**Hand-over after the visit to the orthopaedic supplier**

They supply limb-fitting clinics and want a left below-elbow prosthesis worked by the wearer's muscle signals: hand, wrist and forearm socket. About 150 a year. The clinics fit it and repair it on the bench, with hand tools.

**What wearers do.** They make a fist, point, pinch with thumb and two fingers, and hold a key, changing grip without the other hand. An empty fist closes within 1 s, and the thumb crosses the palm within 1 s. Fingertips lift 0.5 kg. A straight finger holds 32 N at its pad, the thumb 40 N. A 23 kg bag hangs from hooked fingers without draining the battery. A knock or overload may cost a cheap part, never a drive.

**Wrist.** The other hand turns it, in steps of 15° or finer. It stays put up to 0.5 N m. The hand comes off without tools.

**Size.** Wrist to fingertip at most 185 mm, palm without thumb 90 mm wide, wrist 60 mm across, whole device 450 mm long and 1.15 kg.

**The limb (first size).** 210 mm round over the muscles, 75 mm wide over the elbow's condyles, and its end lies 85 mm from them toward the wrist. Clinics adjust to each wearer. No straps. What lies on the skin must suit ISO 10993, with no cut edges.

**Given parts.** Two muscle sensors, 27 × 18 × 6 mm, 7.4 V. The clinics' charger gives 5 V, 1.5 A through a 3.5 × 1.35 mm plug. The hand must be off while charging.

**Use.** Ten hours a day on one charge, outdoors, −10 to 45 °C, with sweat and light rain but no immersion.

**Money.** They can live with a works cost of 4,000 euros complete.

The designer's answer:

### What the loads ask

Holding and moving are separate jobs. The 32 N, the 40 N and the 23 kg bag are held loads, far above what small motors can push. If every drive locks itself, the motors need only move the fingers and pinch, and a hanging bag draws no current.

### Six motors in one palm

Changing grip without the other hand means powering the thumb's swing as well as its flexion. With four separate fingers, that makes six motors. A thumb swung by hand would save one, but fails that demand.

All six are 10 mm coreless gearmotors. Motor and screw in line would be the simplest finger drive. Stretch the hand to its 185 mm limit, and the knuckles stand 108 mm from the wrist. The knuckle and screw housing take 51 mm and the motor 34 mm, leaving 23 mm. The wrist flange and the thumb's cross drive need 28 mm. So the motor lies over its screw and drives it through two 21-tooth gears of module 0.5. The hand is then 166 mm long. The housings are 11.8 mm wide at most, at a finger pitch of 17.5 mm.

### A finger that holds and gives way

An M4 screw of 0.7 mm lead pulls a bronze nut, whose link turns the first segment by a 9 mm crank. The lead angle is about 3.6°, so the screw locks. A crossed link curls the tip.

- **Speed.** A fist of 74° takes 10.9 mm of nut travel. At 1,125 rpm the nut moves 13.1 mm/s, so it takes 0.83 s.
- **Drive.** 20 N mm at the screw, at 30% efficiency, gives 2π × 20 × 0.3 / 0.7 = 54 N. On the straight finger's 7.1 mm lever that is 0.38 N m; at 90° the lever falls to 5.6 mm, giving 0.30 N m. The current limit allows about 1 N m.
- **Holding.** On a straight finger the tip turns 1.65° per degree of knuckle. So 32 N × (68 + 1.65 × 33) mm / 7.1 mm = 0.55 kN in the screw. Its thrust bearing is good for 0.83 kN static.

The link's pin in the first segment is brass, with two 1.5 mm necks. It parts at about 0.78 kN, or 45 N at the pad, before the bearing is overloaded. A knock that folds the finger spares the screw: the link's other pin has 12.8 mm of free run in a slot of the nut. A compression spring opens the finger as the nut lets it.

### One worm set for both thumb axes

Swing and flexion use the same worm, 24-tooth bronze wheel and bearings. The lead angle is 4.8°, so both lock. A 36:1 motor gives the swing 0.36 N m and 118°/s; a 64:1 motor inside the thumb gives flexion 0.56 N m and 70°/s.

The worst load is 40 N sideways on the wide-open thumb, 73 mm from the swing axis: 2.9 N m, or 0.41 kN along the worm at the wheel's 7.2 mm radius. The bearings carry 0.64 kN. A 2 mm brass pin in each wheel shears at 3.5 N m, before the teeth.

A folded rubber gaiter closes the thumb's root. It has to stretch a long way, and its pull comes out of the swing motor's torque.

### A wrist that clicks

The hand turns on two 17 × 26 mm ball bearings. Eight spring plungers drop into a steel disc with 40 holes, so each step is 9°. At 4 to 9 N each, 16.2 mm out, on a ball slope of 1.17, they hold 0.6 to 1.4 N m before friction. A threaded ring frees the hand by hand. A key takes the torque, and a four-band coaxial plug carries supply and signals without twisting a wire. Over its grip pillows the ring is 50.6 mm across.

### Hanging from the elbow

The inner socket is 75 mm wide over the condyles and closes to 68 mm behind them, so the elbow carries the arm without straps. It is skin-grade TPU with a 2.5 mm wall, moulded in sizes, then warmed and set on the wearer's cast. Its rim ends in a round bead.

Cells beside the limb would thicken the forearm. They fit instead in the 89 mm between wrist collar and socket. The sensors' 7.4 V calls for two cells in series.

The outer shell could be hand-laid carbon, which is lighter, but the labour on every piece works against 4,000 euros. It is moulded in PA6-GF30, with a wall of about 2.2 mm. At 150 a year I estimate this slightly dearer than printing and cheaper from about 200; I take it for the stiffer material.

### Six hundred fingers, 150 hands

The four fingers are identical, which makes 600 a year. That pays for casting tools: A356-T6 for segments and tip cores, 316 stainless for knuckles. The cast shapes leave room for slides, and the pivot holes are machined afterwards. Links are laser-cut. Screws, nuts, shafts and bushes are turned. Chassis halves, drive housings and the thumb's body are milled from 7075-T6, because their bores must line up. Hand covers are printed in PA12 without tooling. Finger rubber is pressed silicone; thumb and palm rubber is EPDM. Motors, ball and thrust bearings, cells, sensors and connectors are bought.

### Leads that bend only where they must

Each motor has a six-core lead to the main board under the back cover. The thumb's lead has a free loop at each axis: 35 mm where flexion takes 31, and 29 mm where the swing takes 22. In the forearm, leads to the wrist, charge socket and power button lie in flat coils, so that they can be plugged up outside the elbow opening. The power board charges and balances the cells from 5 V, and the charge socket's break contact turns the hand off.

### Building and mending it

Each finger is built with its drive, lowered onto the front chassis and held by three screws from below. The wrist and the thumb's swing drive go in before the fingers; the thumb, covers and gaiter follow. In the forearm the order is collar, battery on its rails, then socket. To change a finger, the palm cover, gaiter and thumb cover come off together over the thumb. That is slow, and is the price of a closed thumb root.

### Check against the brief

- **Grips without the other hand:** all six axes are powered; choosing a grip by muscle signals alone is to be tested. The key grip isn't among the modelled poses and has to be laid out.
- **Fist within 1 s:** 0.83 s by calculation, at the motor's free speed, but 1.1 s at rated torque. Friction and spring must stay under two thirds of that torque; to be tested in the cold.
- **Thumb across within 1 s:** 75° takes 0.64 s with the hand empty and about 0.8 s at rated torque. To be tested, above all in the cold: the gaiter may take 0.31 of the 0.36 N m.
- **0.5 kg in the fingertips:** two straight fingers press 8 N each at the current limit (1 N m / 122 mm), so friction of 0.15 is enough. To be tested.
- **32 N on a finger:** met by calculation when straight, 0.55 against the pin's 0.78 kN; curled positions to be tested.
- **40 N on the thumb:** the worm drive holds by calculation, 2.9 against 3.5 N m; the carrier and shafts are to be tested.
- **23 kg hook:** no current needed; an estimated 0.33 kN per screw. That puts 93 MPa on the shear pin's necks, whose fatigue life has to be worked out. To be tested, with the socket's hold on the elbow.
- **Overload spares the drives:** to be tested. The shear pin parts only 6% under the bearing's rating, so the brass must be consistent: before release its shear strength has to be measured bar by bar, and the necks sized to it.
- **Wrist:** 9° steps and removal without tools, met; 0.5 N m met by calculation, with 0.6 N m at the plungers' weakest.
- **Size:** met, at 166 mm, about 77 mm, 50.6 mm and about 405 mm.
- **1.15 kg:** estimated at 0.94 to 1.0 kg. To be weighed.
- **Ten hours:** 2 Ah allows 0.2 A on average. The draw of a day's grips is to be worked out and tested.
- **Sensors, charger, off while charging:** the sensors and the charger's plug fit; charging and the cut-off are to be tested.
- **−10 to 45 °C, rain and sweat:** to be tested. The forearm has seals at wrist and socket, but the finger joints are open and the hand claims no sealing grade. Its main board needs a coating and its hardened steel pins rust protection; neither is in the model yet. Charging stops below 0 °C.
- **Fit and skin:** the first size is met, at 210 mm round, 75 mm wide and 85 mm from condyles to end, and the rim has no cut edge. The sensor openings' edges are still square and must be rounded; ISO 10993 evidence is to be gathered.
- **Bench repair:** possible by layout with hand tools and adhesive, but slow; to be tested.
- **4,000 euros:** not costed, which must be done before release. Identical fingers, one worm set and printed covers serve it; the moulded shell does so only against carbon.

The gaiter's life is the largest open question: it stretches by an estimated 76% at worst, and needs a cycling test.

design.py (build123d, millimetres) builds the pieces and their assembly, and ends with product, the parts list, where each made piece names the folder of its shop programs. Its other words: bodies: what moves as one, the first standing still; joins: how the copies of a body hold; joints: a tree, each at 0 in the pose drawn; stops: copies that meet at the end of a range; loops: pins that close a linkage; couples: gears, screws, belts and cables; followers: pushed along until they touch; springs: their two ends; cables: drawn only; order: each copy with the way it comes from, and how far; show: about six seconds of the product at work; stands: false if it is held, hung or bolted down; mounted: what a wall, door or bench holds; slings: cloth or cord fast to two bodies; carries: the load of its use; yearly: how many are made in a year; spec: the ratings, loads, sizes and flows of such a product; drives: what moves each axis; tools: tool points with their payload. Part 1 of 4:

FILE: design.py
"""Left below-elbow myoelectric prosthesis: six-motor hand, wrist coupling and forearm socket.

Arm frame: origin at the wrist's bright rim, X toward the fingers, Y out of the back of the hand, Z toward the thumb.
Finger and thumb pieces have their origin on their pivot, which is Z. Turned pieces lie along Z.
"""

import functools
import math
from bisect import bisect
from itertools import accumulate

from build123d import *


ARM_HEIGHT = 51.5
PRESS = 0.02  # interference on a diameter
STRETCH = 0.2  # rubber sleeves are smaller than what they grip, on each side
PLAY = 0.03  # running clearance on a diameter
EDGE = 0.3  # lead-in chamfer
GRIND, CAST_STOCK = 0.2, 0.5  # left for grinding on hardened diameters, and on cast faces
CAST_R = 0.5  # inside corners of castings

# Fingers: knuckle pivot, fan toward the little finger, roll on the arch of the hand, flexion as drawn
FINGERS = {
    "index": ((89, 4, 25), 0, 4.5, 28),
    "middle": ((89, 5, 7.5), 2, 1.5, 26),
    "ring": ((88, 5, -10), 4, -1.5, 34),
    "little": ((86, 4, -27.5), 6, -4.5, 41),
}
KNUCKLE_RANGE, FIST = 90, 74
FIRST_LENGTH = 35
ANCHOR_R, ANCHOR_ANGLE = 5, 50  # the coupling link's pin in the knuckle
HORN_R, HORN_ANGLE = 4.5, -48  # the coupling link's pin in the tip
CRANK_R, CRANK_ANGLE = 9, -45  # the shear pin in the first segment
PIN_D, LONG_PIN_L, SHORT_PIN_L, STOP_PIN_L = 2, 10, 6, 5
PIN_SEAT = PIN_D - PRESS
TIP_KNURL = (2.1, 1.8)  # diameter and length of the end that goes in last: it bites one cheek, and never passes a running bore
# The shear pin parts at its necks under 0.78 kN, 45 N on the tip of a straight finger. The rated 32 N asks 0.55 kN, a hook grip of 23 kg 0.33 kN
SHEAR_D, SHEAR_L, SHEAR_NECK, SHEAR_NECK_W, SHEAR_NECK_AT = 2.5, 12.4, 1.5, 0.5, 1.2
SHEAR_THREAD, SHEAR_PITCH, SHEAR_THREAD_L, SHEAR_TAP_TO, SHEAR_KEY = 3.5, 0.35, 2.1, 3.6, (1.5, 1.6)  # a slip fit, kept by its threaded end; the socket's size and depth
SHEAR_SHOULDER, SHEAR_SEAT_D, SHEAR_SEAT = 3, 3.2, 3  # screwed home, the pin's shoulder stands on the counterbore's floor, with a neck at each face of the link
LINK_T, LINK_W, LINK_EYE = 1.52, 3.2, 2.1
LINK_KNEES, LINK_KNEE_W = [(8, -3.8), (26, -2.2)], 3.8  # the coupling link is cranked under the spring; 680 MPa at the first knee when the shear pin parts
LINK_SEAT, LINK_SEAT_LEAN, LINK_TANG = (25.3, 2.3), 3, (7, 3, 2)  # its lug for the spring; the guide's length, root and tip
DRIVE_LINK_L, DRIVE_LINK_T, DRIVE_LINK_W, DRIVE_LINK_EYES = 17.5, 2.28, 3, (2.4, 2.6)
CRANK_SLIT = 2.6  # the segment holds the shear pin close beside the drive link
SPRING_SEAT, SPRING_LEAN, SPRING_ROOM = (11.6, 3), -7, (17.3, 5.6)  # the spring's wall and pocket in the first segment
SPRING_D, SPRING_WIRE, SPRING_COILS, SPRING_FREE = 5.3, 0.5, 13, 26.5  # 4 N open, 7 N and 800 MPa closed; 16 N mm on the open finger, whose weight asks 7

KNUCKLE_W, KNUCKLE_R, KNUCKLE_SLOT = 11, 3.6, 2
DOME_R, DOME_Y, DOME_REAR, DOME_FRONT = 5.8, 2.7, -3.4, 0.9
POST_REAR, POST_FRONT, NECK_REAR, NECK_TOP = -20, -9.6, -13.4, 3
CAP_R, CAP_AT, CAP_FLOOR = 5, (4.9, 1, 0), -2.2
# First segment: x, width, palm side, back, corner radius
FIRST_ROWS = [(-5, 14.2, -9.3, 7.4, 3.5), (5, 14.2, -9.3, 7.4, 3.5), (11, 13.2, -9.1, 7.1, 3.7), (17, 11.4, -7.8, 6.3, 3.7), (23, 10, -6.9, 5.5, 3.4), (32, 9.4, -6, 4.5, 3)]
FIRST_END, END_LEAN, FORK_GAP, CHEEK_R = 29, 4.4, 11.4, 4.4
TONGUE_W, TONGUE_R, TONGUE_SLIT = 5.2, 3.1, 1.9
SLEEVE_T = 0.8
SLEEVE_KEYS, SLEEVE_KEY_Y, SLEEVE_KEY_D = [(16.5, 4.8), (22.5, 4.1)], -1.2, 4  # studs of the sleeve stand in pockets in both flanks: x, and the floor from the middle
TIP_W, TIP_GAP, TIP_R, TIP_MOUTH, TIP_SLANT = 10, 5.6, 3.9, 4.8, 20
# Rows of the hand's lofted bodies: x, across from, across to, back, palm side, fullness (palm side, back), widest line
TIP_ROWS = [(-4, -5.7, 5.7, -3, 7.6, 4), (5, -5.7, 5.7, -6.2, 5.2, 3.8), (13.5, -5.7, 5.7, -9, 2, 3.2), (22.5, -5.8, 5.8, -10.3, 0.3, 2.8), (31, -5.9, 5.9, -10.5, -0.3, 2.6), (41.5, -5.7, 5.7, -10.2, -0.4, 2.5)]
TIP_CURL, TIP_HEM = 18, [(-1, 9), (1.6, 0.5), (4.4, -2.4), (7, -9)]  # the rows lean toward the palm; the cover's edge clears both pins
TIP_SPINE, TIP_BLADE = [(7, -0.6), (22, -1.4), (35, -6.3)], (4.6, 5)  # the core inside the cover
PIVOT_D, PIVOT_THREAD, PIVOT_HEAD, PIVOT_HEAD_H, PIVOT_SHOULDER, PIVOT_L = 5, 3, 6.4, 0.9, 3.1, 6.2
PIVOT_SINK = 1.4  # the shoulder stands in the knuckle, at 80 MPa under the rated load; tightened to 0.8 N m, its face stays shut until the shear pin parts
# Bushes: bore, seat, length under the flange, interference, flange, its thickness. Pressed pairs are reamed again in line
KNUCKLE_BUSH = (PIVOT_D, 6, 1.2, PRESS, 6.6, 0.3)
MIDDLE_BUSH = (PIN_D + PLAY, 3.5, 1.4, PRESS, 4.6, 0.3)
THUMB_BUSH = (5, 6.5, 3.1, PRESS, 7.6, 0.5)
SCREW_BUSH = (4, 10, 1.4, 0, 11, 0.5)
KNUCKLE_FACE, MIDDLE_FACE, THUMB_FACE = (7, 6.8), (5, 2.35), (8, 0.4)  # spot faces for the flanges: diameter, and distance from the middle or depth

# Finger drive: the gearmotor lies over its lead screw
MOTOR_D, MOTOR_L, THUMB_MOTOR_L = 10, 34, 37
NOSE_D, NOSE_PITCH, NOSE_L = 7, 0.5, 3
ENCODER_D, ENCODER_L = 8, 3.5  # wherever the nose's thread stops, the lead is laid round the encoder to its way out
STUB_D, STUB_FLAT, STUB_L = 2, 0.7, 3.5
GEAR_MODULE, GEAR_TEETH, GEAR_W, BACKLASH = 0.5, 21, 3, 0.06
SCREW_D, SCREW_LEAD, SCREW_L, GEAR_FROM = 4, 0.7, 24.5, 0.8
SCREW_Y, SEAT_Y = -8.5, -15.5
MOTOR_Y = SCREW_Y + GEAR_MODULE * GEAR_TEETH
HOUSING_REAR, HOUSING_FRONT = -51, POST_REAR  # the knuckle butts on the housing, which takes the nut's pull
NUT_D, NUT_L, NUT_NOSE, NUT_THREAD, NUT_SLOT, NUT_SLOT_L = 7, 22.7, 2.3, 7.4, 2.5, 17.8
NUT_ROOM, NUT_ROOM_FROM = 3.7, -1.2  # the fork widens for the screw only behind the pin, which bears on 1.55 of each cheek, at 90 MPa under the rated load
FOLD, FOLD_SLOT = 12.8, PIN_D + 0.05  # the link's pin runs back in the nut when a knock folds the finger
THRUST_BEARING, THRUST_WASHER = (5, 10, 4), 1.2  # F5-10M: bore, outside, height; 0.83 kN static, which is more than the shear pin passes; the motor's limit is 0.11 kN
THRUST_SEAT, THRUST_COLLAR, END_PLAY = 6.5, 7.5, 0.1  # depth in the housing; the screw's collar, and its play to the bush
THRUST_BOSS_D, THRUST_BOSS_L, THRUST_BOSS_TOP = 11.8, 7.5, MOTOR_Y - MOTOR_D / 2 - 0.1
FOOT_SCREWS, FOOT_SCREW_DROP, SEAT_HOLE, SEAT_SINK = (-16, -29, -42), 2.9, 2.8, 5.6

# Thumb: both axes turn by a worm and the same throated wheel
SWING_Y, SWING_Z, SWING_DRAWN, SWING_RANGE = -16, 17, 30, (25, 100)
FLEX_AT, FLEX_DRAWN, FLEX_RANGE = (42, 22), 30, (-6, 54)
WORM_MODULE, WHEEL_TEETH, WHEEL_W, WORM_PITCH_D, WORM_L, WORM_BACKLASH = 0.6, 24, 5, 7.2, 9, 0.1
WORM_LEAD = math.pi * WORM_MODULE
WORM_ANGLE = math.degrees(math.atan(WORM_MODULE / WORM_PITCH_D))
WORM_CENTRES = (WORM_PITCH_D + WORM_MODULE * WHEEL_TEETH) / 2
WORM_BEARING, WORM_BUSH_L = (4, 9, 4), 1.5  # an F4-9M and a bush at each end of each worm: 0.64 kN static, against 0.41 kN under the rated thumb load and 0.49 kN when the wheel's pin shears
WORM_SHOULDER, SHOULDER_D, WORM_SOCKET = 5, 5.4, 3.2
WORM_END = WORM_SHOULDER + WORM_BEARING[2] + WORM_BUSH_L  # from the worm's middle
WORM_MOUTH, WORM_FACE = WORM_END + 3, WORM_END + NOSE_L + 0.5
PLUG_BOSS, PLUG_BOSS_D = 1.5, 12.2  # the swing's box ends round, under the cover
WORM_BOX, WHEEL_D, WHEEL_SLOT, WHEEL_ROOM = 12.4, 16, 5.4, 8.6
WHEEL_PIN_D, WHEEL_PIN_L = 2, 12  # shears at 3.5 N m, before the teeth
SWING_TURN, FLEX_TURN = 30, -75  # the shafts are turned so that their pins lie where the worms never come
PLUG_D, PLUG_PITCH, PLUG_KEY = 10, 0.5, 4
AXLE_BORE, AXLE_D = THUMB_BUSH[0], THUMB_BUSH[0] - PLAY
STUB_BORE = (STUB_D + PLAY, STUB_FLAT + PLAY / 2)  # with a flat
SPLINE_MODULE, SPLINE_TEETH, SPLINE_SHIFT, SPLINE_D, SPLINE_BORE = 0.5, 13, 0.15, 7.2, 6  # the axle's head in the carrier's cheek: 60 MPa on the flanks when the wheel's pin shears
HUB_PIN_X, HUB_PIN_L, HUB_COLLAR_L = 34, 10, 5.6  # a spring pin through the carrier's hub and the swing shaft, good for 7 N m
SWING_X, HUB_END, HUB_R, EAR_T, EAR_R = 21.5, 36.8, 4, 3.8, 5
SWING_STOP, SWING_STOP_W, SWING_STOP_T = (4, 7), 4, 5  # two lugs on the carrier's hub meet the worm's box: from and to where along it, their width and thickness
CARRIER_GAP, CARRIER_W, CARRIER_EYE, CARRIER_BRIDGE = 12.9, 17.4, 4.8, (35, 14.5)
FORK_FLOOR = [(20, 13.4), (30.9, 13.4), (33.5, 17), (41.5, 17)]  # the bridge rises to the thumb's ears
GUARD_R, GUARD_W, GUARD_WALL = 9.8, 8.2, 1.2  # a cup round the flexion wheel keeps the lead and the gaiter off its teeth
LEAD_TURN, LEAD_GROOVE_Y, LEAD_GROOVE_W, CARRIER_WEB = 33, 7.5, 1.2, 5.6  # the lead leaves the thumb beside the cup, and is bedded in silicone in a groove on the carrier's web
THUMB_BOX_END, THUMB_SPIGOT_D, THUMB_SPIGOT_END = 12.5, 12, 22
THUMB_ROWS = [(9, -8.8, 8.8, -20, -0.8, 2.5), (24, -8.6, 8.6, -19.6, -0.8, 2.5), (39, -8.2, 8.2, -19.2, -0.8, 2.6), (52, -8, 8, -19.4, -0.4, 2.8), (60, -7.8, 7.8, -17.8, -0.4, 2.8), (73, -7.2, 7.2, -15.8, -1.8, 2.6)]
THUMB_SKIN, THUMB_RIDGES = 1.2, (56, 58.5, 61, 63.5, 66)
THUMB_SEAM = [(19.5, 6), (24, 11.5), (30, 14.2), (39, 15), (49, 15)]
# Three soft folds of the gaiter in the carrier's plane, crests and valleys in the middle of its wall: outer point, inner point, half width, fullness
GAITER_FOLDS = [((35.5, 42.8), (55.6, 26.8), 11, 2.25), ((28.5, 39.5), (56.6, 23.5), 12.6, 2), ((26.5, 34.2), (54.2, 20), 10.2, 2.2), ((20, 29.6), (56.8, 16.4), 14.2, 2.1), ((19.5, 23), (54.2, 12.6), 12.2, 2.3),
                ((16.2, 15), (56, 9), 16.4, 2.2), ((16.5, 6), (55, 3), 16.2, 2.3), ((17, -3), (54.8, -3.5), 16.4, 2.2), ((18, -10), (54, -10), 14.5, 2.2), ((22, -15), (50, -15), 11.5, 2)]
GAITER_T = 1  # 30 Shore A; as the thumb swings across the palm, the folds on the back open, and stretch together with the apron
CUFF, CUFF_STRETCH = (13.6, 16.4), 0.45  # along the thumb, between a bead on the tip and the thumb's cover
THUMB_OPENING, OPENING_R, OPENING_SWING, GAITER_FLANGE = ((20, -19.6), (52, 14.8)), 12, 35, 5.5  # seen from mid swing; the flange lies all round it
APRON_AHEAD, APRON_Y, APRON_Z = 7, -2.5, (26, 31)  # behind the thumb the flange widens to a loose apron: its reach toward the fingers, its edge on the back, and where it flares

# Chassis
PLATE_UNDER, PLATE_TOP, TONGUE_TOP, FOOT_UNDER = -14.5, -9.5, -10.7, -19.7
PLATE_OUTLINE = [(16, -21), (16, -1.5), (19.7, 2.7), (28.8, 2.7), (37, 9), (37, 30.5), (77.5, 30.5), (77.5, 0), (76, -17), (74, -31.8), (32, -27.5)]
PLATE_POCKET = ((41.5, -14), (82, 12.5), 1)  # corners and depth, on the palm side
FLANGE_D, FLANGE_FROM, FLANGE_TO, PILOT_D, PILOT_END = 40, 5, 8, 14, 9
FOOT_END, FOOT_SIDES, LAP_SINK = 30.5, (-21, 7.5), 6.72
SHELF_END, SHELF_Y, SHELF_W = 15, (9.5, 13.5), 22
LAP_SCREWS, LAP_DOWELS = [(20.5, -12.5), (20.5, -3), (27.3, -8)], [(23, -18), (26, -0.2)]
WRIST_SCREW_R, WRIST_SCREW_ANGLES = 11.5, (60, 180, 300)
GEAR_ROOM = ((-20, -28.9), (13.3, 31.5))  # corners in Y and Z
GEAR_ROOM_BACK, GEAR_ROOM_FRONT = [(33.4, 40), (33.3, 2), (29.2, -40)], [(33.2, -40), (37.6, 0), (37.7, 40)]
LEAD_CLIP, LEAD_CLIP_L = (31.2, -3, 23), 4  # holds the thumb's lead on the back of the gear cover
BOARD_Y, BOARD_T, BOARD_HOLE = 15, 1, 2.4
BOARD_OUTLINE = [(8.5, -13), (8.5, 13), (16, 18), (56, 18), (56, -18), (47.6, -18), (47.6, -25.5), (45.8, -27.3), (25.5, -27.3), (25.5, -18), (16, -18)]
BOARD_SCREWS, BOARD_POST, GRIP_BUTTON, GRIP_BUTTON_H = [(11.5, -8), (11.5, 8)], (35, 1.5), (29, 0), 1.9
# Sockets on the boards: x, y on the board, and the way the mouth faces
MOTOR_SOCKETS, WRIST_SOCKET = [(50.5, -15, -90), (53, -5.5, 0), (53, 5.5, 0), (50.5, 15, 90), (32.5, 15, 90), (21, -15, -90)], (22, 15, 90)

# Covers of the hand
HAND_ROWS = [(1.5, -24, 24, -24, 24, (2, 2), 0), (11, -31, 31, -24.8, 26, (2.7, 2.2), 0), (22, -34, 35.5, -25, 28, (3.4, 2.5), 0), (38, -35.5, 39, -24.3, 26, (3.6, 2.8), 0),
             (55, -37, 39, -22.3, 20.5, (4.5, 3), 0), (71, -38, 37.5, -18.5, 19, (5.5, 3.5), 0), (78, -37.5, 36, -15.5, 18.5, (6, 3.8), 0), (84, -35.5, 33.5, -9.5, 18, (6, 4), 0)]
COVER_WALL, PARTING_Y, PAD_T = 1.6, -2, 1.2
PAD_OUTLINE = [(17, -22), (17, 22), (69.5, 26), (69.5, -26)]
SEAM = [(64.5, -42), (67, -28), (67.6, -19), (69.6, -10), (69.2, -1), (70.4, 7.5), (69, 16), (69.8, 25), (68.5, 42)]  # between back cover and band
BAND_CREST, BAND_DIP, BAND_SLOPE = (-13.5, 12), (-18.5, 13.2), 0.7  # from the knuckles
BAND_SCREWS, BACK_SCREWS, HEEL_SCREWS = [(73.5, 16.1), (72.5, -17)], [(60, 16.1), (60, -15.7)], [(11, 24), (11, -24)]
COVER_SCREW_Y, HEEL_SCREW_Y, PILOT_HOLE = -16, -8.5, 1.7
PILL_L, PILL_W, PILL_T, PILL_AT, PILL_TILT = 46, 17, 1.5, (42.5, 24.8, 0), 3.5
PLINTH = [(0.7, 48.4, 19, 14.4), (5.5, 55, 28, 6)]  # under the panel's face: drop, length, width, shoulder
KEY_GAP, KEY_PIVOT, KEY_RANGE = 0.45, 12, 1.6  # over the grip button; the panel rocks on its foam, about a line ahead of its middle
FOAM_T, FOAM_W = 2.4, 3  # closed cells, bonded on both faces

# Wrist; z of its turned pieces is X of the arm
RIM_D, RIM_FROM, RIM_TO, BOSS_D = 48, -0.5, 1.5, 44
WRIST_BEARING = (17, 19.9, 26, 5)  # 6803 with lip seals
BODY_FRONT, LIP_BACK, COLLAR_MOUTH, BODY_BACK = -1, -2.8, -5.5, -16
BODY_D, BODY_FLANGE, SPIGOT_END, COAX_D = 40, 43.6, -19, 10
COAX_SEAT, COAX_FLOAT, COAX_REACH = COAX_D + PLAY, COAX_D + 0.5, 9  # the plug floats in elastic sealant, and enters only after the body has
CLIP_GROOVE, CLIP_SLOT, CLIP_T = 16.2, 1.1, 1  # DIN 471 for a shaft of 17
SPACER_D, SHIM_T = (17.1, 19.6), 0.46  # between and behind the inner rings; the shim is picked to close the stack
CLIP_FROM = BODY_BACK - SHIM_T - CLIP_T
DETENT_R, DETENTS, DETENT_HOLE, DISC_W, DISC_T, PLUNGER_GAP = 16.2, 40, 1.9, 5, 0.61, 0.15  # slips at 1 N m
BALL_IN = 0.21  # how far a seated ball is pressed in
PLUNGER_ANGLES = [22.5 + 45 * k for k in range(8)]
KEY_D, KEY_X, SEAL_X, SEAL_GROOVE = 3, -11, -14, (38.4, 1.3)  # the key is in its slot before the ring's thread can start
RING_D, RING_FRONT, RING_BACK, RING_THREAD, RING_PITCH, RING_THREAD_FROM = 48, -0.8, -15, 45, 1, -10
RIB_D, RIB_R, RIB_SPINE, RIB_AT = 50.6, 3.4, 5.2, (RING_FRONT + RING_BACK) / 2  # pillows: over their crests, their rounding, their straight length, their middle
RIB_PITCH, RIB_GROUP, RING_TURN = 30, 5, 45  # two rows with a smooth stretch between them, and where the ring stands when tight
RIB_ANGLES = [side + RIB_PITCH * (k - RIB_GROUP // 2) for side in (0, 180) for k in range(RIB_GROUP)]
COLLAR_D, COLLAR_WEB, COLLAR_BACK, COLLAR_THREAD_END = 41.3, -25, -28, -13.5
COLLAR_SCREW_X, COLLAR_SCREW_ANGLES, COLLAR_SCREW_R = -21.5, (40, 130, 220, 310), 23

# Forearm; its lofts run toward the elbow
SHELL_FRONT, SOCKET_WALL = 16.5, 2.5
# From the electrodes on, the shell's width is that of the limb in it
SHELL_ROWS = [(SHELL_FRONT, -23.3, 23.3, -23.3, 23.3, 2, 0), (28, -25, 23.4, -24, 24, 2, 0), (48, -31, 25, -27.5, 26, 2.1, 0), (66, -38.5, 28, -32, 31, 2.2, 0), (85, -41, 30, -35.5, 35, 2.2, 0),
              (110, -41.5, 30.5, -39.5, 39, (2.3, 2.1), 0), (133, -41.5, 30.3, -42.5, 42.5, (2.4, 2.1), 0), (160, -41.7, 30, -44.5, 44, (2.4, 2.1), 0), (185, -42.5, 30, -45.5, 44.2, (2.4, 2.1), 0),
              (205, -45, 30.5, -46, 44.5, (2.4, 2.1), 0), (225, -50.5, 31.5, -46.5, 45, (2.4, 2.2), 0), (246, -53.5, 32, -47, 45.5, (2.4, 2.2), 0)]
# The room in the shell leaves a wall of about 2.2, and widens all the way to the elbow, so that its core draws
ROOM_ROWS = [(12, -20.3, 20.5, -20.3, 20.3, 2, 0), (28, -22.7, 21.1, -21.7, 21.7, 2, 0), (48, -28.6, 22.8, -25.2, 23.8, 2.1, 0), (66, -36.2, 25.7, -29.7, 28.7, 2.2, 0), (85, -38.6, 27.1, -33.3, 32.8, 2.2, 0),
             (110, -39.1, 27.5, -37.3, 36.8, (2.3, 2.1), 0), (133, -39.4, 27.75, -40.3, 40.3, (2.4, 2.1), 0), (160, -39.75, 28.05, -42.3, 41.7, (2.4, 2.1), 0), (185, -40.4, 28.35, -43.3, 42.05, (2.4, 2.1), 0),
             (205, -42.8, 28.8, -43.85, 42.45, (2.43, 2.1), 0), (225, -48.2, 29.5, -44.35, 43, (2.45, 2.2), 0), (250, -51.9, 30.2, -45, 43.5, (2.45, 2.2), 0)]
SHELL_MOUTH = (COLLAR_D + 0.45, COLLAR_D + 0.2, 28.5)  # the collar's drafted seat: at the face, at its end, and where that lies
SWELL_ROWS, SWELL_ENDS = [(68, -35, 8, 0, 32, 3), (90, -36, 8, 0, 34.5, 3.2), (120, -36, 8, 0, 38.7, 3.05), (158, -36, 8, 0, 41.4, 3)], (16, 9)  # the flat-sided swell low on the outer side
# The hollow behind the swell has draft too, and runs out in the wall
HOLLOW_ROWS = [(72, -26, -1, 2, 21, 3), (82, -31.4, 3, 2, 29, 3.1), (93, -32.9, 5, 2, 32.4, 3.2), (113, -33.1, 5, 2, 35.4, 3.2), (130, -33.25, 5, 2, 35.55, 3.2), (162, -33.5, 5, 2, 35.8, 3.2)]
CONDYLE_AT, CONDYLE_BOSS = (194, 24), [(16, 0.6), (25, -4)]  # the flat-topped boss round the upper screw: diameters, and heights over the skin
# The socket is 210 round over the muscles and 75 wide over the condyles. Behind them and the elbow's point it closes in to 68, by which the arm hangs;
# its far wing has no screw there, and springs aside as the elbow enters. It is moulded in sizes, and warmed and set on each wearer's cast
SOCKET_ROWS = [(117, -37.5, 25.5, -35.5, 35.5, (2.4, 2.2), 0), (147, -38, 26.2, -37.8, 37.8, (2.5, 2.2), 0), (166, -37.5, 25.7, -39.3, 39, (2.4, 2.1), 0), (185, -39, 26, -40.5, 39, (2.2, 2), 0),
               (205, -41, 26.5, -41, 39, (2.1, 2), 0), (223, -44, 26.5, -37.5, 35.5, (2.3, 2.2), 0), (235, -41.5, 26.5, -38, 36, (2.3, 2.2), 0), (246, -42.5, 26.5, -40, 38, (2.3, 2.2), 0)]
SOCKET_DOME = (16, "dome")
SOCKET_SEAL_X, SOCKET_SEAL_D, SOCKET_GROOVE = -165, 3, (2.1, 4)  # keeps rain and sweat from the cells; the groove's depth under the shell, and its width
# The shell's edge, with wings over the condyles and a notch for the crook of the elbow: degrees from the back, along the arm, and how far the socket's lip stands over the skin there
TRIM_LINE = [(-90, 231, -1), (-65, 232.5, -1), (-40, 233, -1), (-18, 228, -1), (4, 220, -1), (26, 212.5, -1), (45, 206.5, -1), (60, 202.5, 0), (71, 198, 2.7), (78.5, 192, 4.8), (85, 185.5, 4.2), (93, 180.5, 2.3), (104, 177.5, 1.3),
             (117, 176.5, 1.3), (130, 178, 1.7), (141, 183, 2.2), (149, 191, 2), (156, 201, 1.3), (165, 212, 0), (179, 221, -1), (200, 228, -1), (223, 232, -1), (246, 232, -1)]
LIP_R, LIP_SWELL, LIP_GAP = 2.1, 0.2, 0.3  # the socket flares over that edge, and ends in a round bead that swells where it stands high
RIM_SCREWS = [(193, 27), (183, 178), (219, -21), (203, 228), (219, -80)]  # along the arm, and degrees from the back
RIM_CENTRE, RIM_SINK = -5, 0.8
INSERT_D, INSERT_L, INSERT_DROP, INSERT_FLOOR = 5, 3, 2, 5.5  # the inserts and their holes, from under the screws' heads
BUTTON_AT, CHARGER_AT = (42, 98), (44, 180)
ELECTRODE, ELECTRODE_X, ELECTRODE_Y, ELECTRODE_Z, ELECTRODE_LEAN = (27, 18, 6), -147, 33, -6, 4  # low ones, which lean with the limb and press into it
ELECTRODE_HOOK = 1.2  # laps over each end, and backs it against the limb
CELL = (52, 34, 10)
THERMISTOR, THERMISTOR_DEEP, THERMISTOR_Z = (4, 1.4, 2.4), 14, 7  # in a slot of the cradle's middle wall, between both cells
CRADLE_FRONT, CRADLE_Z, CRADLE_WALL, CRADLE_LEGS = -58, -4, 1.5, [(-8, -10), (8, -10)]
RAIL_X, RAIL_EDGES, RAIL_T, RAIL_DRAFT = (-108, -55), (-33.6, 23.4), 1.1, 0.6  # a pair of ribs below and above carries the cradle; they run out into the wall toward the wrist
RAIL_TONGUE, TONGUE_FRONT = (2, 2.8), -80  # the cradle's fins: thickness, and reach past the ribs' edges
POWER_BOARD, POWER_BOARD_AT, POWER_BOARD_SCREWS = (46, 34, 1.6), (-86, -18, CRADLE_Z), [(-11, -13.5), (4, 13.5)]
PLUG_SOCKET, CHARGE_SOCKET, ELECTRODE_SOCKETS, PACK_SOCKET, SWITCH_SOCKET = (20, -0.5, 0), (20, -10.5, 0), [(-20, 13, 180), (-20, -13, 180)], (-18, 0, 180), (18, 10, 0)

PALMWARD = Plane(origin=(0, 0, 0), x_dir=(1, 0, 0), z_dir=(0, -1, 0))  # its x, y are X, Z of the arm
ELBOWWARD = Plane(origin=(0, 0, 0), x_dir=(-1, 0, 0), z_dir=(0, 1, 0))
ON_BASE = (Align.CENTER, Align.CENTER, Align.MIN)


# ---- Lofted bodies

def section(x, y0, y1, z0, z1, n, mid, slope, side):
    """The outline across X at x: y0 to y1 wide at height mid, z0 to z1 high. n: 2 an ellipse, 3 full, 6 nearly square; (above, below) if they differ. Both halves lean in from mid by slope, the draft."""
    y, half, edges = (y0 + y1) / 2, (y1 - y0) / 2, []
    for high, power in zip((z1 - mid, z0 - mid), n if isinstance(n, tuple) else (n, n)):
        if abs(high) < 1e-6:
            edges.append(Edge.make_line((x, y1, mid), (x, y0, mid)))
            continue
        lean = min(slope * abs(high), 0.6 * half)
        turns = [k * math.pi / 400 for k in range(401)]
        rise = [abs(math.sin(t)) ** (2 / power) if 0 < k < 400 else 0 for k, t in enumerate(turns)]
        fine = [Vector(x, y + (half - lean * r) * math.copysign(abs(math.cos(t)) ** (2 / power), math.cos(t)), mid + high * r) for t, r in zip(turns, rise)]
        run = [0, *accumulate((b - a).length for a, b in zip(fine, fine[1:]))]
        spots = [(bisect(run, s := run[-1] * k / 12) - 1, s) for k in range(1, 12)]
        points = [fine[0], *(fine[i] + (fine[i + 1] - fine[i]) * ((s - run[i]) / (run[i + 1] - run[i])) for i, s in spots), fine[-1]]
        ways = [Vector(0, -lean, way * high).normalized() * (run[-1] / 12) for way in (1, -1)]
        edges.append(Edge.make_spline(points, ways, parameters=list(range(13)), scale=False))
    return Wire([edges[side < 0], Edge.make_line((x, y0, mid), (x, y1, mid))] if side else edges)


def rounded(s, depth, how):
    """Rows that close the end s over depth: a "dome", a barrel about "y" or "z" (which narrows at its tip, for draft), or "flat" with an edge of that radius."""
    x, y0, y1, z0, z1, n, mid = s
    y, out = (y0 + y1) / 2, []
    for f in (0.12, 0.2, 0.3, 0.4, 0.5, 0.6, 0.7, 0.8, 0.87, 0.93, 0.97, 0.99, 1):
        fy, fz = {"dome": (f, f), "y": (1, f), "z": (f, 1 - (1 - f) ** 4 * 1.3), "flat": (1, 1)}[how]
        edge = abs(depth) * (1 - f) * (how == "flat")
        out.append((x + depth * (1 - math.sqrt(1 - f * f)), y + (y0 - y) * fy + edge, y + (y1 - y) * fy - edge, mid + (z0 - mid) * fz + edge, mid + (z1 - mid) * fz - edge, n, mid))
    return out


def even(rows, least):
    """Rows at even steps, on curves that pass through the given ones and never overshoot them: a loft through uneven sections bulges."""
    flat = [(*r[:5], *(r[5] if isinstance(r[5], tuple) else (r[5], r[5])), r[6]) for r in rows]
    steps = [math.hypot(b[0] - a[0], max(abs(v - u) for u, v in zip(a[1:5], b[1:5]))) for a, b in zip(flat, flat[1:])]
    rates = [[(v - u) / h for u, v in zip(a, b)] for a, b, h in zip(flat, flat[1:], steps)]
    slopes = [rates[0], *([2 * p * q / (p + q) if p * q > 0 else 0 for p, q in zip(a, b)] for a, b in zip(rates, rates[1:])), rates[-1]]
    out, count = [], min(max(round(sum(steps) / 15), least), 40)
    for i in range(count):
        s, k = i * sum(steps) / (count - 1), 0
        while k < len(steps) - 1 and s > steps[k]:
            s, k = s - steps[k], k + 1
        t, h = s / steps[k], steps[k]
        r = [(1 + 2 * t) * (1 - t) ** 2 * a + t * (1 - t) ** 2 * h * p + t * t * (3 - 2 * t) * b + t * t * (t - 1) * h * q for a, b, p, q in zip(flat[k], flat[k + 1], slopes[k], slopes[k + 1])]
        out.append((*r[:5], (r[5], r[6]), r[7]))
    return out


def laid(rows, wall, start, end, past, rings=20):
    rows = [(*r[:5], r[5] if len(r) > 5 else 2.5, r[6] if len(r) > 6 else (r[3] + r[4]) / 2) for r in rows]
    if wall:
        slope = lambda k, i: (rows[min(k + 1, len(rows) - 1)][i] - rows[max(k - 1, 0)][i]) / (rows[min(k + 1, len(rows) - 1)][0] - rows[max(k - 1, 0)][0])
        rows = [(r[0], *(r[i] + wall * math.hypot(1, slope(k, i)) * (1 if i % 2 else -1) for i in range(1, 5)), *r[5:]) for k, r in enumerate(rows)]
    for way, how in ((1, start), (-1, end)):
        first, rest = (rows[0], rows[1:]) if way > 0 else (rows[-1], rows[-2::-1])
        first = (first[0] + way * (wall if how else -past * bool(wall)), *first[1:])
        rows = ((rounded(first, way * max(how[0] - wall, 1), how[1]) if how else [first]) + rest)[::way]
    return even(rows, rings)


def body(rows, wall=0.0, start=None, end=None, side=0, past=1.0, draft=1.5, at=Plane.XY, rings=20):
    """A smooth solid along X through rows (x, y0, y1, z0, z1, n, mid); n and mid may be left off; mid = z0 (a flat bottom) is for solid bodies with square or dome ends only.
    start, end: (depth, "dome", "y", "z" or "flat") closes that end inside the first or last x, round or with an edge radius, and the next row lies further in than depth; None cuts it square and leaves it open.
    With wall: the room inside, which runs past an open end. side: 1 or -1 gives only what lies above or below mid; a room then reaches 1 past it, so that a half shell is the one less the other. at: where X, Y and Z lie."""
    rows = [(*r[:6], r[6] - side * bool(wall)) for r in laid(rows, wall, start, end, past, rings)]
    near = [(rows[max(k - 1, 0)], rows[min(k + 1, len(rows) - 1)]) for k in range(len(rows))]
    steep = [min(math.hypot(1, max(abs(b[1] - a[1]), abs(b[2] - a[2])) / (b[0] - a[0])), 4) for a, b in near]
    return Solid.make_loft([at * section(*r, math.tan(math.radians(draft)) * s, side) for r, s in zip(rows, steep)])


def loop(points):
    return Wire([Edge.make_spline(list(points), periodic=True, parameters=list(range(len(points) + 1)))])


def finer(points, steps, closed=False):
    """So many points to each span of the spline through these."""
    spans = len(points) - 1 + closed
    spline = Edge.make_spline([Vector(p) for p in points], periodic=closed, parameters=list(range(spans + 1))).geom_adaptor()
    return [Vector(spline.Value(k / steps)) for k in range(spans * steps + 1 - closed)]


def bearings_of(rings):
    """For each point of a skin's rings: the point, the way out of the skin, and the way on toward the next ring."""
    def at(i, k):
        around = rings[i][(k + 1) % len(rings[i])] - rings[i][k - 1]
        out = (rings[min(i + 1, len(rings) - 1)][k] - rings[max(i - 1, 0)][k]).cross(around).normalized()
        return rings[i][k], out, around.cross(out).normalized()

    return [[at(i, k) for k in range(len(ring))] for i, ring in enumerate(rings)]


def skinned(*runs):
    """A solid lofted through runs of rings. Each run starts on the ring that ends the one before; the first and the last ring are flat."""
    skins = [face for run in runs for face in Shell.make_loft([loop(ring) for ring in run]).faces()]
    return Solid(Shell([Face(loop(runs[0][0])), *skins, Face(loop(runs[-1][-1]))])).fix()


@functools.cache
def hand_skin(wall=0.0):
    return body(HAND_ROWS, wall, draft=0, at=PALMWARD)


@functools.cache
def forearm_skin():
    return body(SHELL_ROWS, draft=0, at=ELBOWWARD, rings=30)


@functools.cache
def forearm_room(sunk=0.0):
    return body(ROOM_ROWS, sunk, past=0, draft=0, at=ELBOWWARD, rings=30)


@functools.cache
def thumb_skin(wall=0.0):
    return body(THUMB_ROWS, wall, end=(6, "dome"), draft=0, at=PALMWARD)


# ---- Sketches and features that several pieces share

def polar(r, degrees):
    return Vector(r * math.cos(math.radians(degrees)), r * math.sin(math.radians(degrees)))


def heading(v):
    return math.degrees(math.atan2(v.Y, v.X))


def facing(at, way, x_dir=None):
    """The place of a piece whose Z points that way."""
    return Plane(origin=at, x_dir=x_dir, z_dir=way).location


def rod(at, way, d, length, mode=Mode.ADD):
    add(Solid.make_cylinder(d / 2, length, Plane(origin=at, z_dir=way)), mode=mode)


def bore(at, way, d, depth):
    rod(at, way, d, depth, Mode.SUBTRACT)


def cross_hole(at, d):
    """A hole right through, along Z."""
    bore(Vector(at) - Vector(0, 0, 15), (0, 0, 1), d, 30)


def countersink(at, way, d, above=0.0):
    """A 90 degree cone, d across at that point, with its tip that way."""
    add(Solid.make_cone(d / 2 + above, 0, d / 2 + above, Plane(origin=Vector(at) - Vector(way) * above, z_dir=way)), mode=Mode.SUBTRACT)


def block(low, high, mode=Mode.ADD, place=Location()):
    add(place * Solid.make_box(*(b - a for a, b in zip(low, high)), Plane(origin=low)), mode=mode)


def outline(points, radius=0.0, plane=Plane.XY):
    """A polygon, with rounded corners if a radius is given."""
    clockwise = sum((b[0] - a[0]) * (b[1] + a[1]) for a, b in zip(points, [*points[1:], points[0]])) > 0
    with BuildSketch(plane) as flat:
        Polygon(*(points[::-1] if clockwise else points), align=None)
        if radius:
            fillet(flat.vertices(), radius)
    return flat.sketch


def window(low, high, radius=0.0, plane=Plane.XY):
    return outline([low, (high[0], low[1]), high, (low[0], high[1])], radius, plane)


def half_section(points):
    """What is revolved about Z, from (diameter, z) points."""
    return outline([(d / 2, z) for d, z in points], plane=Plane.XZ)


def lever(a, radius_a, b, radius_b):
    """Two circles and their common tangents."""
    a, b = Vector(a), Vector(b)
    way, spread = heading(b - a), math.degrees(math.acos((radius_a - radius_b) / (b - a).length))
    with BuildSketch() as flat:
        with BuildLine():
            first = ThreePointArc(a + polar(radius_a, way + spread), a - polar(radius_a, way), a + polar(radius_a, way - spread))
            second = ThreePointArc(b + polar(radius_b, way - spread), b + polar(radius_b, way), b + polar(radius_b, way + spread))
            Line(first @ 1, second @ 0)
            Line(second @ 1, first @ 0)
        make_face()
    return flat.sketch


def flatted(d, flat, plane=Plane.XY):
    """A circle with one flat, which faces +x."""
    with BuildSketch(plane) as shape:
        Circle(d / 2)
        with Locations((flat + d / 2, 0)):
            Rectangle(d, d, mode=Mode.SUBTRACT)
    return shape.sketch


def teeth(module, count, backlash, plane=Plane.XY, shift=0.0):
    """Involute teeth of 20 degrees, the first on +x; shift: how far the cutter is drawn back."""
    pitch, pressure = module * count / 2, math.radians(20)
    base, tip, root = pitch * math.cos(pressure), pitch + min(shift, 0.8 * module) + module, pitch + shift - 1.25 * module
    foot, thickness = max(base, root + module / 4), math.pi * module / 2 + 2 * shift * math.tan(pressure) - backlash
    involute = lambda r: math.tan(math.acos(base / r)) - math.acos(base / r)
    half = lambda r: math.degrees(thickness / (2 * pitch) + involute(pitch) - involute(max(r, foot)))
    with BuildSketch(plane) as wheel:
        with BuildLine():
            for k in range(count):
                middle, following = 360 * k / count, 360 * (k + 1) / count
                for side in (-1, 1):
                    Line(*(polar(r, middle + side * half(r)) for r in (root, foot)))
                    ThreePointArc(*(polar(r, middle + side * half(r)) for r in (foot, pitch + shift, tip)))
                ThreePointArc(polar(tip, middle - half(tip)), polar(tip, middle), polar(tip, middle + half(tip)))
                Line(polar(root, middle + half(root)), polar(root, following - half(root)))
        make_face()
    return wheel.sketch


def worm_bore(middle, way):
    """Seats for the worm's bearings, with the motor's thread that way and the plug's at the other end."""
    mouth = Vector(middle) - Vector(way) * WORM_MOUTH
    bore(mouth, way, NOSE_D, WORM_MOUTH + WORM_FACE)
    bore(mouth, way, WORM_BEARING[1] + PLAY, WORM_MOUTH + WORM_END)
    bore(mouth, way, PLUG_D, WORM_MOUTH - WORM_END + 0.5)


# ---- Linkages

ANCHOR, HORN, CRANK = polar(ANCHOR_R, ANCHOR_ANGLE), polar(HORN_R, HORN_ANGLE), polar(CRANK_R, CRANK_ANGLE)
LINK_L = (Vector(FIRST_LENGTH, 0) + HORN - ANCHOR).length
KNUCKLES = [Pos(at) * Rot(0, fan, 0) * Rot(roll, 0, 0) for at, fan, roll, _ in FINGERS.values()]
CARRIER = Pos(0, SWING_Y, SWING_Z) * Rot(90 + SWING_DRAWN, 0, 0)
THUMB = CARRIER * Pos(*FLEX_AT) * Rot(0, 0, FLEX_DRAWN)
PILL = Plane(origin=PILL_AT, x_dir=polar(1, -PILL_TILT), z_dir=polar(1, 90 - PILL_TILT))


def spot(place, *point):
    return (place * Pos(*point)).position


def way_of(place, *direction):
    return spot(place, *direction) - place.position


def clevis_x(flexion):
    """Where the nut's pin stands at that knuckle angle."""
    crank = polar(CRANK_R, CRANK_ANGLE - flexion)
    return crank.X - math.sqrt(DRIVE_LINK_L**2 - (crank.Y - SCREW_Y) ** 2)


class Finger:
    """The places of one finger's links at a knuckle angle."""

    def __init__(self, base, flexion):
        middle, crank, clevis = polar(FIRST_LENGTH, -flexion), polar(CRANK_R, CRANK_ANGLE - flexion), Vector(clevis_x(flexion), SCREW_Y)
        span = (middle - ANCHOR).length
        link_angle = heading(middle - ANCHOR) - math.degrees(math.acos((LINK_L**2 + span**2 - HORN_R**2) / (2 * LINK_L * span)))
        self.base, self.flexion = base, flexion
        self.first = base * Rot(0, 0, -flexion)
        self.link = base * Pos(ANCHOR) * Rot(0, 0, link_angle)
        self.tip = base * Pos(middle) * Rot(0, 0, heading(ANCHOR + polar(LINK_L, link_angle) - middle) - HORN_ANGLE)
        self.drive_link = base * Pos(clevis) * Rot(0, 0, heading(crank - clevis))
        self.nut = base * facing(clevis, (1, 0, 0), (0, 1, 0))
        self.screw = base * facing((HOUSING_REAR, SCREW_Y, 0), (-1, 0, 0), (0, 1, 0))
        self.motor = base * facing((HOUSING_REAR + NOSE_L, MOTOR_Y, 0), (-1, 0, 0), (0, 1, 0))
        self.lug, self.wall = spot(self.link, *LINK_SEAT), spot(self.first, *SPRING_SEAT)


SPRING_L = min((f.lug - f.wall).length for f in (Finger(Location(), finger[3]) for finger in FINGERS.values())) - 0.2
STOP_X = clevis_x(0) + NUT_NOSE - NUT_SLOT_L + PIN_D / 2  # the end of the nut's fork meets this pin when the finger is straight


# ---- Fingers

def knuckle_slot():
    with BuildPart(mode=Mode.PRIVATE) as slot:
        extrude(outline([(-5, -6), (30, -6), (30, 6.2), (-1, 6.2)]), KNUCKLE_SLOT / 2, both=True)
        fillet(slot.edges(), CAST_R)
    return slot.part


def make_knuckle(machined=True):
    half, rear, foot = KNUCKLE_W / 2 + CAST_STOCK * (not machined), POST_REAR - CAST_STOCK * (not machined), SEAT_Y - CAST_STOCK * (not machined)
    with BuildPart() as knuckle:
        with BuildSketch(Plane.XZ.offset(-DOME_Y)):
            with Locations(((DOME_REAR + DOME_FRONT) / 2, 0)):
                SlotCenterToCenter(DOME_FRONT - DOME_REAR, 2 * DOME_R)
            Rectangle(40, 10, align=(Align.CENTER, Align.MIN), mode=Mode.INTERSECT)
        revolve(axis=Axis((0, DOME_Y, 0), (1, 0, 0)))
        block((-20, -20, -half), (20, 20, half), Mode.INTERSECT)
        with BuildSketch() as side:
            add(outline([(rear, foot), (POST_FRONT, foot), (POST_FRONT, -KNUCKLE_R), (0, -KNUCKLE_R), (0, NECK_TOP), (NECK_REAR, NECK_TOP), (NECK_REAR, -KNUCKLE_R), (rear, -KNUCKLE_R)]))
            fillet([v for v in side.vertices() if POST_REAR < v.X < 0 and math.isclose(v.Y, -KNUCKLE_R)], CAST_R)
            Circle(KNUCKLE_R)
        extrude(amount=half, both=True)
        add(knuckle_slot(), mode=Mode.SUBTRACT)
        if machined:
            bore((POST_REAR, SCREW_Y, 0), (1, 0, 0), NUT_D + 0.5, POST_FRONT - POST_REAR)  # the nut passes through
            bore((FOOT_SCREWS[0], SEAT_Y, 0), (0, 1, 0), 2.5, SCREW_Y - SEAT_Y)
            cross_hole((0, 0), PIVOT_THREAD)
            for way in (1, -1):
                bore((0, 0, way * half), (0, 0, -way), PIVOT_D, PIVOT_SINK)
            cross_hole(ANCHOR, PIN_SEAT)
    return knuckle.part


def make_knuckle_cap():
    with BuildPart() as cap:
        with Locations(CAP_AT):
            Sphere(CAP_R, rotation=(0, 0, 180))
        with Locations((DOME_FRONT, DOME_Y, 0)):
            Sphere(DOME_R + 0.05, rotation=(0, 0, 180), mode=Mode.SUBTRACT)
        extrude(outline([(KNUCKLE_R + 0.2, CAP_FLOOR), (12, CAP_FLOOR), (12, 8), (KNUCKLE_R + 0.2, 8)]), 6, both=True, mode=Mode.INTERSECT)
        extrude(outline([(0, -4), (12, -4), (12, 0.4), (0, 8.6)]), KNUCKLE_SLOT / 2, both=True, mode=Mode.SUBTRACT)  # the coupling link swings here
    return cap.part

@functools.cache
def first_skin(grow=0.0):
    with BuildPart() as skin:
        for x, width, palm, back, corner in FIRST_ROWS[1:]:
            with BuildSketch(Plane.YZ.offset(x)):
                with Locations(((palm + back) / 2, 0)):
                    RectangleRounded(back - palm + 2 * grow, width + 2 * grow, corner + grow)
        loft()
        extrude(skin.faces().sort_by(Axis.X)[0], FIRST_ROWS[1][0] - FIRST_ROWS[0][0])
    return skin.part


def first_fork():
    """Room for the knuckle and its cap, open toward the wrist."""
    with BuildPart(mode=Mode.PRIVATE) as room:
        extrude(outline([(-30, -14), (3.9, -14), (3.9, -2.8), (9.6, -2.8), (10.1, 0.4), (10.3, 3.6), (8.2, 10), (-30, 10)]), FORK_GAP / 2, both=True)
        extrude(window((-40, -FORK_GAP / 2), (10.6, FORK_GAP / 2), 3, PALMWARD), 20, both=True, mode=Mode.INTERSECT)
    return room.part


def first_channel():
    """Room for the links and the spring, open toward the palm; it leans with the spring."""
    (length, width), place = SPRING_ROOM, Pos(*SPRING_SEAT) * Rot(0, 0, SPRING_LEAN)
    with BuildPart(mode=Mode.PRIVATE) as room:
        with BuildSketch(Plane.YZ):
            with Locations((-15, 0)):
                SlotCenterToCenter(30, width)
        extrude(amount=length)
        with BuildPart() as clevis_room:
            block((-9, -30, -CRANK_SLIT / 2), (1.5, -2.3, CRANK_SLIT / 2))
            fillet(clevis_room.edges(), CAST_R)
        block((length - 1, -30, -width / 2), (length + 1.5, -1.5, width / 2))  # open under the tongue
        slit = [(length - 1, -30), (length - 1, 2.6), (length + 1.6, 2.6), (length + 2.6, 0.2), (22, 0.2), (22, 6), (30, 6), (30, -30)]
        extrude(outline(slit), TONGUE_SLIT / 2, both=True)
    return place * room.part


def keyed_skin(grow=0.0):
    """With the pockets that key the sleeve."""
    with BuildPart(mode=Mode.PRIVATE) as skin:
        add(first_skin(grow))
        for x, floor in SLEEVE_KEYS:
            for way in (1, -1):
                bore((x, SLEEVE_KEY_Y, way * floor), (0, 0, way), SLEEVE_KEY_D, 3)
    return skin.part


def make_finger_segment(machined=True):
    with BuildPart() as segment:
        add(keyed_skin())
        with BuildSketch():
            add(lever((0, 0), CHEEK_R, CRANK, 2.8))
            add(outline([(-1.5, 4.1), (0, 0), (CRANK.X, CRANK.Y - 2.8), (25, CRANK.Y - 2.8), (FIRST_END, -1.5), (FIRST_END + END_LEAN, 8), (9, 8)]))
        extrude(amount=10, both=True, mode=Mode.INTERSECT)
        with BuildSketch():
            add(outline([(FIRST_END - 1, -0.7), (FIRST_LENGTH, -0.7), (FIRST_LENGTH + 0.5, TONGUE_R - 0.1), (FIRST_END - 1, 4.3)]))
            with Locations((FIRST_LENGTH, 0)):
                Circle(TONGUE_R)
        extrude(amount=TONGUE_W / 2, both=True)
        add(first_fork(), mode=Mode.SUBTRACT)
        add(first_channel(), mode=Mode.SUBTRACT)
        if machined:
            cross_hole((0, 0), KNUCKLE_BUSH[1])
            cross_hole((FIRST_LENGTH, 0), MIDDLE_BUSH[1])
            cross_hole(CRANK, SHEAR_D)
            bore(CRANK + (0, 0, SHEAR_SEAT), (0, 0, 1), SHEAR_SEAT_D, 5)
            bore(CRANK + (0, 0, SHEAR_TAP_TO), (0, 0, 1), SHEAR_THREAD, 5)
            for x, (d, face) in ((0, KNUCKLE_FACE), (FIRST_LENGTH, MIDDLE_FACE)):
                for way in (1, -1):
                    bore((x, 0, way * face), (0, 0, way), d, 1)
    return segment.part


def sleeve_side():
    """The sleeve seen from the side: a pad with a scalloped flank, and a strap over the back."""
    with BuildSketch() as side:
        with BuildLine():
            flank = Spline((10.5, -2), (14, 2.2), (19, 3.6), (24, 1.6))
            Polyline(flank @ 1, (26, 1.6), (28.5, 8), (FIRST_END + END_LEAN - 0.3, 8), (FIRST_END - 0.3, -1.4), (23.4, -11), (14.5, -11), flank @ 0)
        make_face()
    return side.sketch


def make_finger_sleeve():
    with BuildPart() as sleeve:
        add(first_skin(SLEEVE_T))
        extrude(sleeve_side(), 10, both=True, mode=Mode.INTERSECT)
        add(keyed_skin(-STRETCH), mode=Mode.SUBTRACT)
    return sleeve.part


def tip_fork():
    """Room for the tongue and the coupling link, open toward the knuckle."""
    low, high = (polar(TIP_MOUTH, TIP_SLANT) + polar(side, 90 + TIP_SLANT) for side in (-12, 8))
    return extrude(outline([(-30, low.Y), (low.X, low.Y), (high.X, high.Y), (-30, high.Y)]), TIP_GAP / 2, both=True, mode=Mode.PRIVATE)


def make_fingertip_core(machined=True):
    high, wide = TIP_BLADE
    with BuildPart() as core:
        with BuildSketch():
            add(lever((0, 0), TIP_R, HORN, LINK_EYE))
            add(lever((0, 0), TIP_R, TIP_SPINE[0], 2.9))
            add(lever(HORN, LINK_EYE, TIP_SPINE[0], 2.9))
        extrude(amount=TIP_W / 2, both=True)
        with BuildSketch():
            add(lever(TIP_SPINE[0], high / 2 + 0.4, TIP_SPINE[1], high / 2))
            add(lever(TIP_SPINE[1], high / 2, TIP_SPINE[2], high / 2 - 0.3))
        extrude(amount=wide / 2, both=True)
        add(tip_fork(), mode=Mode.SUBTRACT)
        if machined:
            cross_hole((0, 0), PIN_D + PLAY)
            cross_hole(HORN, PIN_D + PLAY)
    return core.part


def tip_skin():
    with BuildPart(mode=Mode.PRIVATE) as skin:
        add(Rot(0, 0, -TIP_CURL) * body(TIP_ROWS, end=(5, "dome"), draft=0, at=PALMWARD))
        extrude(outline([(-10, 9), *TIP_HEM, (-10, -9)]), 10, both=True, mode=Mode.SUBTRACT)
        add(tip_fork(), mode=Mode.SUBTRACT)
    return skin.part


def make_fingertip_cover():
    with BuildPart() as cover:
        add(tip_skin())
        add(make_fingertip_core(machined=False), mode=Mode.SUBTRACT)
    return cover.part


def make_coupling_link():
    spine, (tang, root, tip), top = [(0, 0), *LINK_KNEES, (LINK_L, 0)], LINK_TANG, SPRING_D / 2 - 0.2
    half = lambda point: (LINK_KNEE_W if point == LINK_KNEES[0] else LINK_W) / 2
    with BuildPart() as link:
        with BuildSketch():
            for a, b in zip(spine, spine[1:]):
                add(lever(a, half(a), b, half(b)))
            with Locations(spine[0], spine[-1]):
                Circle(LINK_EYE)
            with Locations(Pos(*LINK_SEAT) * Rot(0, 0, LINK_SEAT_LEAN)):
                add(outline([(0, -4), (3.4, -4), (1.2, top), (0, top)]))
                add(outline([(0, -root / 2), (0, root / 2), (-tang, tip / 2), (-tang, -tip / 2)]))
        extrude(amount=LINK_T / 2, both=True)
        cross_hole((0, 0), PIN_D + PLAY)
        cross_hole((LINK_L, 0), PIN_D + PLAY)
    return link.part


def make_drive_link():
    with BuildPart() as link:
        with BuildSketch() as flat:
            Rectangle(DRIVE_LINK_L, DRIVE_LINK_W, align=(Align.MIN, Align.CENTER))
            for x, eye in zip((0, DRIVE_LINK_L), DRIVE_LINK_EYES):
                with Locations((x, 0)):
                    Circle(eye)
            fillet([v for v in flat.vertices() if math.isclose(abs(v.Y), DRIVE_LINK_W / 2)], 1)
        extrude(amount=DRIVE_LINK_T / 2, both=True)
        cross_hole((0, 0), PIN_SEAT)
        cross_hole((DRIVE_LINK_L, 0), SHEAR_D)
    return link.part


def make_pin(d, length):
    with BuildPart() as pin:
        Cylinder(d / 2, length, align=ON_BASE)
        chamfer(pin.edges().filter_by(GeomType.CIRCLE), round(d / 10, 2))
    return pin.part


SHEAR_HEAD = SHEAR_L / 2 - SHEAR_THREAD_L
SHEAR_OUTSIDE = [(SHEAR_D - 2 * EDGE, -SHEAR_L / 2), (SHEAR_D - PLAY, EDGE - SHEAR_L / 2), (SHEAR_D - PLAY, SHEAR_SEAT), (SHEAR_SHOULDER, SHEAR_SEAT),
                 (SHEAR_SHOULDER, SHEAR_HEAD), (SHEAR_THREAD, SHEAR_HEAD + EDGE), (SHEAR_THREAD, SHEAR_L / 2)]
SHEAR_NECKS = [(SHEAR_NECK, side * SHEAR_NECK_AT - SHEAR_NECK_W / 2, SHEAR_NECK_W) for side in (-1, 1)]


def make_shear_pin():
    with BuildPart() as pin:
        revolve(half_section([(0, -SHEAR_L / 2), *SHEAR_OUTSIDE, (0, SHEAR_L / 2)]), Axis.Z)
        for neck in SHEAR_NECKS:
            groove(*neck)
        key_socket(SHEAR_KEY[0], SHEAR_L / 2, -SHEAR_KEY[1])
    return pin.part


KNURL_FROM = LONG_PIN_L - TIP_KNURL[1]
TIP_PIN_OUTSIDE = [(PIN_D - 0.4, 0), (PIN_D, EDGE), (PIN_D, KNURL_FROM), (TIP_KNURL[0], KNURL_FROM), (TIP_KNURL[0], LONG_PIN_L)]


def make_tip_pin():
    with BuildPart() as pin:
        revolve(half_section([(0, 0), *TIP_PIN_OUTSIDE, (0, LONG_PIN_L)]), Axis.Z)
    return pin.part


def make_return_spring():
    with BuildPart() as spring:
        Cylinder(SPRING_D / 2, SPRING_L, align=ON_BASE)
        Hole(SPRING_D / 2 - SPRING_WIRE)
    return spring.part


def bush_outside(size):
    _, seat, length, grip, flange, thickness = size
    return [(seat - 0.4, length), (seat + grip, length - 0.2), (seat + grip, 0), (flange, 0), (flange, -thickness)]


def make_bush(size):
    with BuildPart() as bush:
        revolve(half_section([(size[0], size[2]), *bush_outside(size), (size[0], -size[5])]), Axis.Z)
    return bush.part


def make_knuckle_bush():
    return make_bush(KNUCKLE_BUSH)


def make_middle_bush():
    return make_bush(MIDDLE_BUSH)


PIVOT_KEY, PIVOT_KEY_DEPTH = 2.5, 1.8
PIVOT_OUTSIDE = [(PIVOT_THREAD - 2 * EDGE, PIVOT_L), (PIVOT_THREAD, PIVOT_L - EDGE), (PIVOT_THREAD, PIVOT_SHOULDER), (PIVOT_D - 0.4, PIVOT_SHOULDER),
                 (PIVOT_D - PLAY, PIVOT_SHOULDER - 0.2), (PIVOT_D - PLAY, 0), (PIVOT_HEAD, 0), (PIVOT_HEAD, -PIVOT_HEAD_H)]
PIVOT_RELIEF = (2.3, PIVOT_SHOULDER, 1.1)  # diameter, from, width


def groove(d, start, width, to=60):
    revolve(half_section([(d, start), (to, start), (to, start + width), (d, start + width)]), Axis.Z, mode=Mode.SUBTRACT)


def key_socket(across, start, depth):
    extrude(outline([tuple(polar(across / math.sqrt(3), 60 * k))[:2] for k in range(6)], plane=Plane.XY.offset(start)), depth, mode=Mode.SUBTRACT)


def make_pivot_screw():
    with BuildPart() as screw:
        revolve(half_section([(0, PIVOT_L), *PIVOT_OUTSIDE, (0, -PIVOT_HEAD_H)]), Axis.Z)
        groove(*PIVOT_RELIEF)
        key_socket(PIVOT_KEY, -PIVOT_HEAD_H, PIVOT_KEY_DEPTH)
    return screw.part


# ---- Finger drives

def make_drive_housing():
    half = KNUCKLE_W / 2
    with BuildPart() as housing:
        rod((HOUSING_REAR, SCREW_Y, 0), (1, 0, 0), THRUST_BOSS_D, THRUST_BOSS_L)
        block((HOUSING_REAR, THRUST_BOSS_TOP, -half), (HOUSING_FRONT, MOTOR_Y, half), Mode.SUBTRACT)
        block((HOUSING_REAR, SEAT_Y, -half), (HOUSING_REAR + THRUST_BOSS_L, THRUST_BOSS_TOP, half))
        block((HOUSING_REAR, SEAT_Y, -half), (HOUSING_FRONT, -KNUCKLE_R, half))
        block((HOUSING_REAR, SEAT_Y, -half), (HOUSING_REAR + NOSE_L, MOTOR_Y, half))
        rod((HOUSING_REAR, MOTOR_Y, 0), (1, 0, 0), KNUCKLE_W, NOSE_L)
        bore((HOUSING_REAR, MOTOR_Y, 0), (1, 0, 0), NOSE_D, NOSE_L)
        bore((HOUSING_REAR, SCREW_Y, 0), (1, 0, 0), NUT_D, HOUSING_FRONT - HOUSING_REAR)
        bore((HOUSING_REAR, SCREW_Y, 0), (1, 0, 0), THRUST_BEARING[1] + PLAY, THRUST_SEAT)
        bore((STOP_X, SEAT_Y, 0), (0, 1, 0), PIN_SEAT, SCREW_Y - SEAT_Y)
        for x in FOOT_SCREWS[1:]:
            bore((x, SEAT_Y, 0), (0, 1, 0), 2.5, SCREW_Y - SEAT_Y)
    return housing.part


COLLAR_FACES = (THRUST_BEARING[2] - THRUST_SEAT, -SCREW_BUSH[2] - END_PLAY)
SCREW_RELIEF = (3.1, -THRUST_SEAT, 1.3)
SCREW_OUTSIDE = [(3, -SCREW_L), (SCREW_D, 0.5 - SCREW_L), (SCREW_D, sum(SCREW_RELIEF[1:])), *((THRUST_BEARING[0], z) for z in (sum(SCREW_RELIEF[1:]), COLLAR_FACES[0])), *((THRUST_COLLAR, z) for z in COLLAR_FACES)]
SCREW_STUB = [(STUB_D - 0.4, GEAR_FROM + GEAR_W), (STUB_D, GEAR_FROM + GEAR_W - EDGE), (STUB_D, GEAR_FROM), *((SCREW_BUSH[0] - PLAY, z) for z in (GEAR_FROM, COLLAR_FACES[1]))]


def make_lead_screw():
    with BuildPart() as screw:
        revolve(half_section([(0, -SCREW_L), *SCREW_OUTSIDE, *SCREW_STUB[::-1], (0, GEAR_FROM + GEAR_W)]), Axis.Z)
        groove(*SCREW_RELIEF)
        block((STUB_FLAT, -2, GEAR_FROM), (2, 2, 10), Mode.SUBTRACT)
    return screw.part


def make_screw_bush():
    return make_bush(SCREW_BUSH)
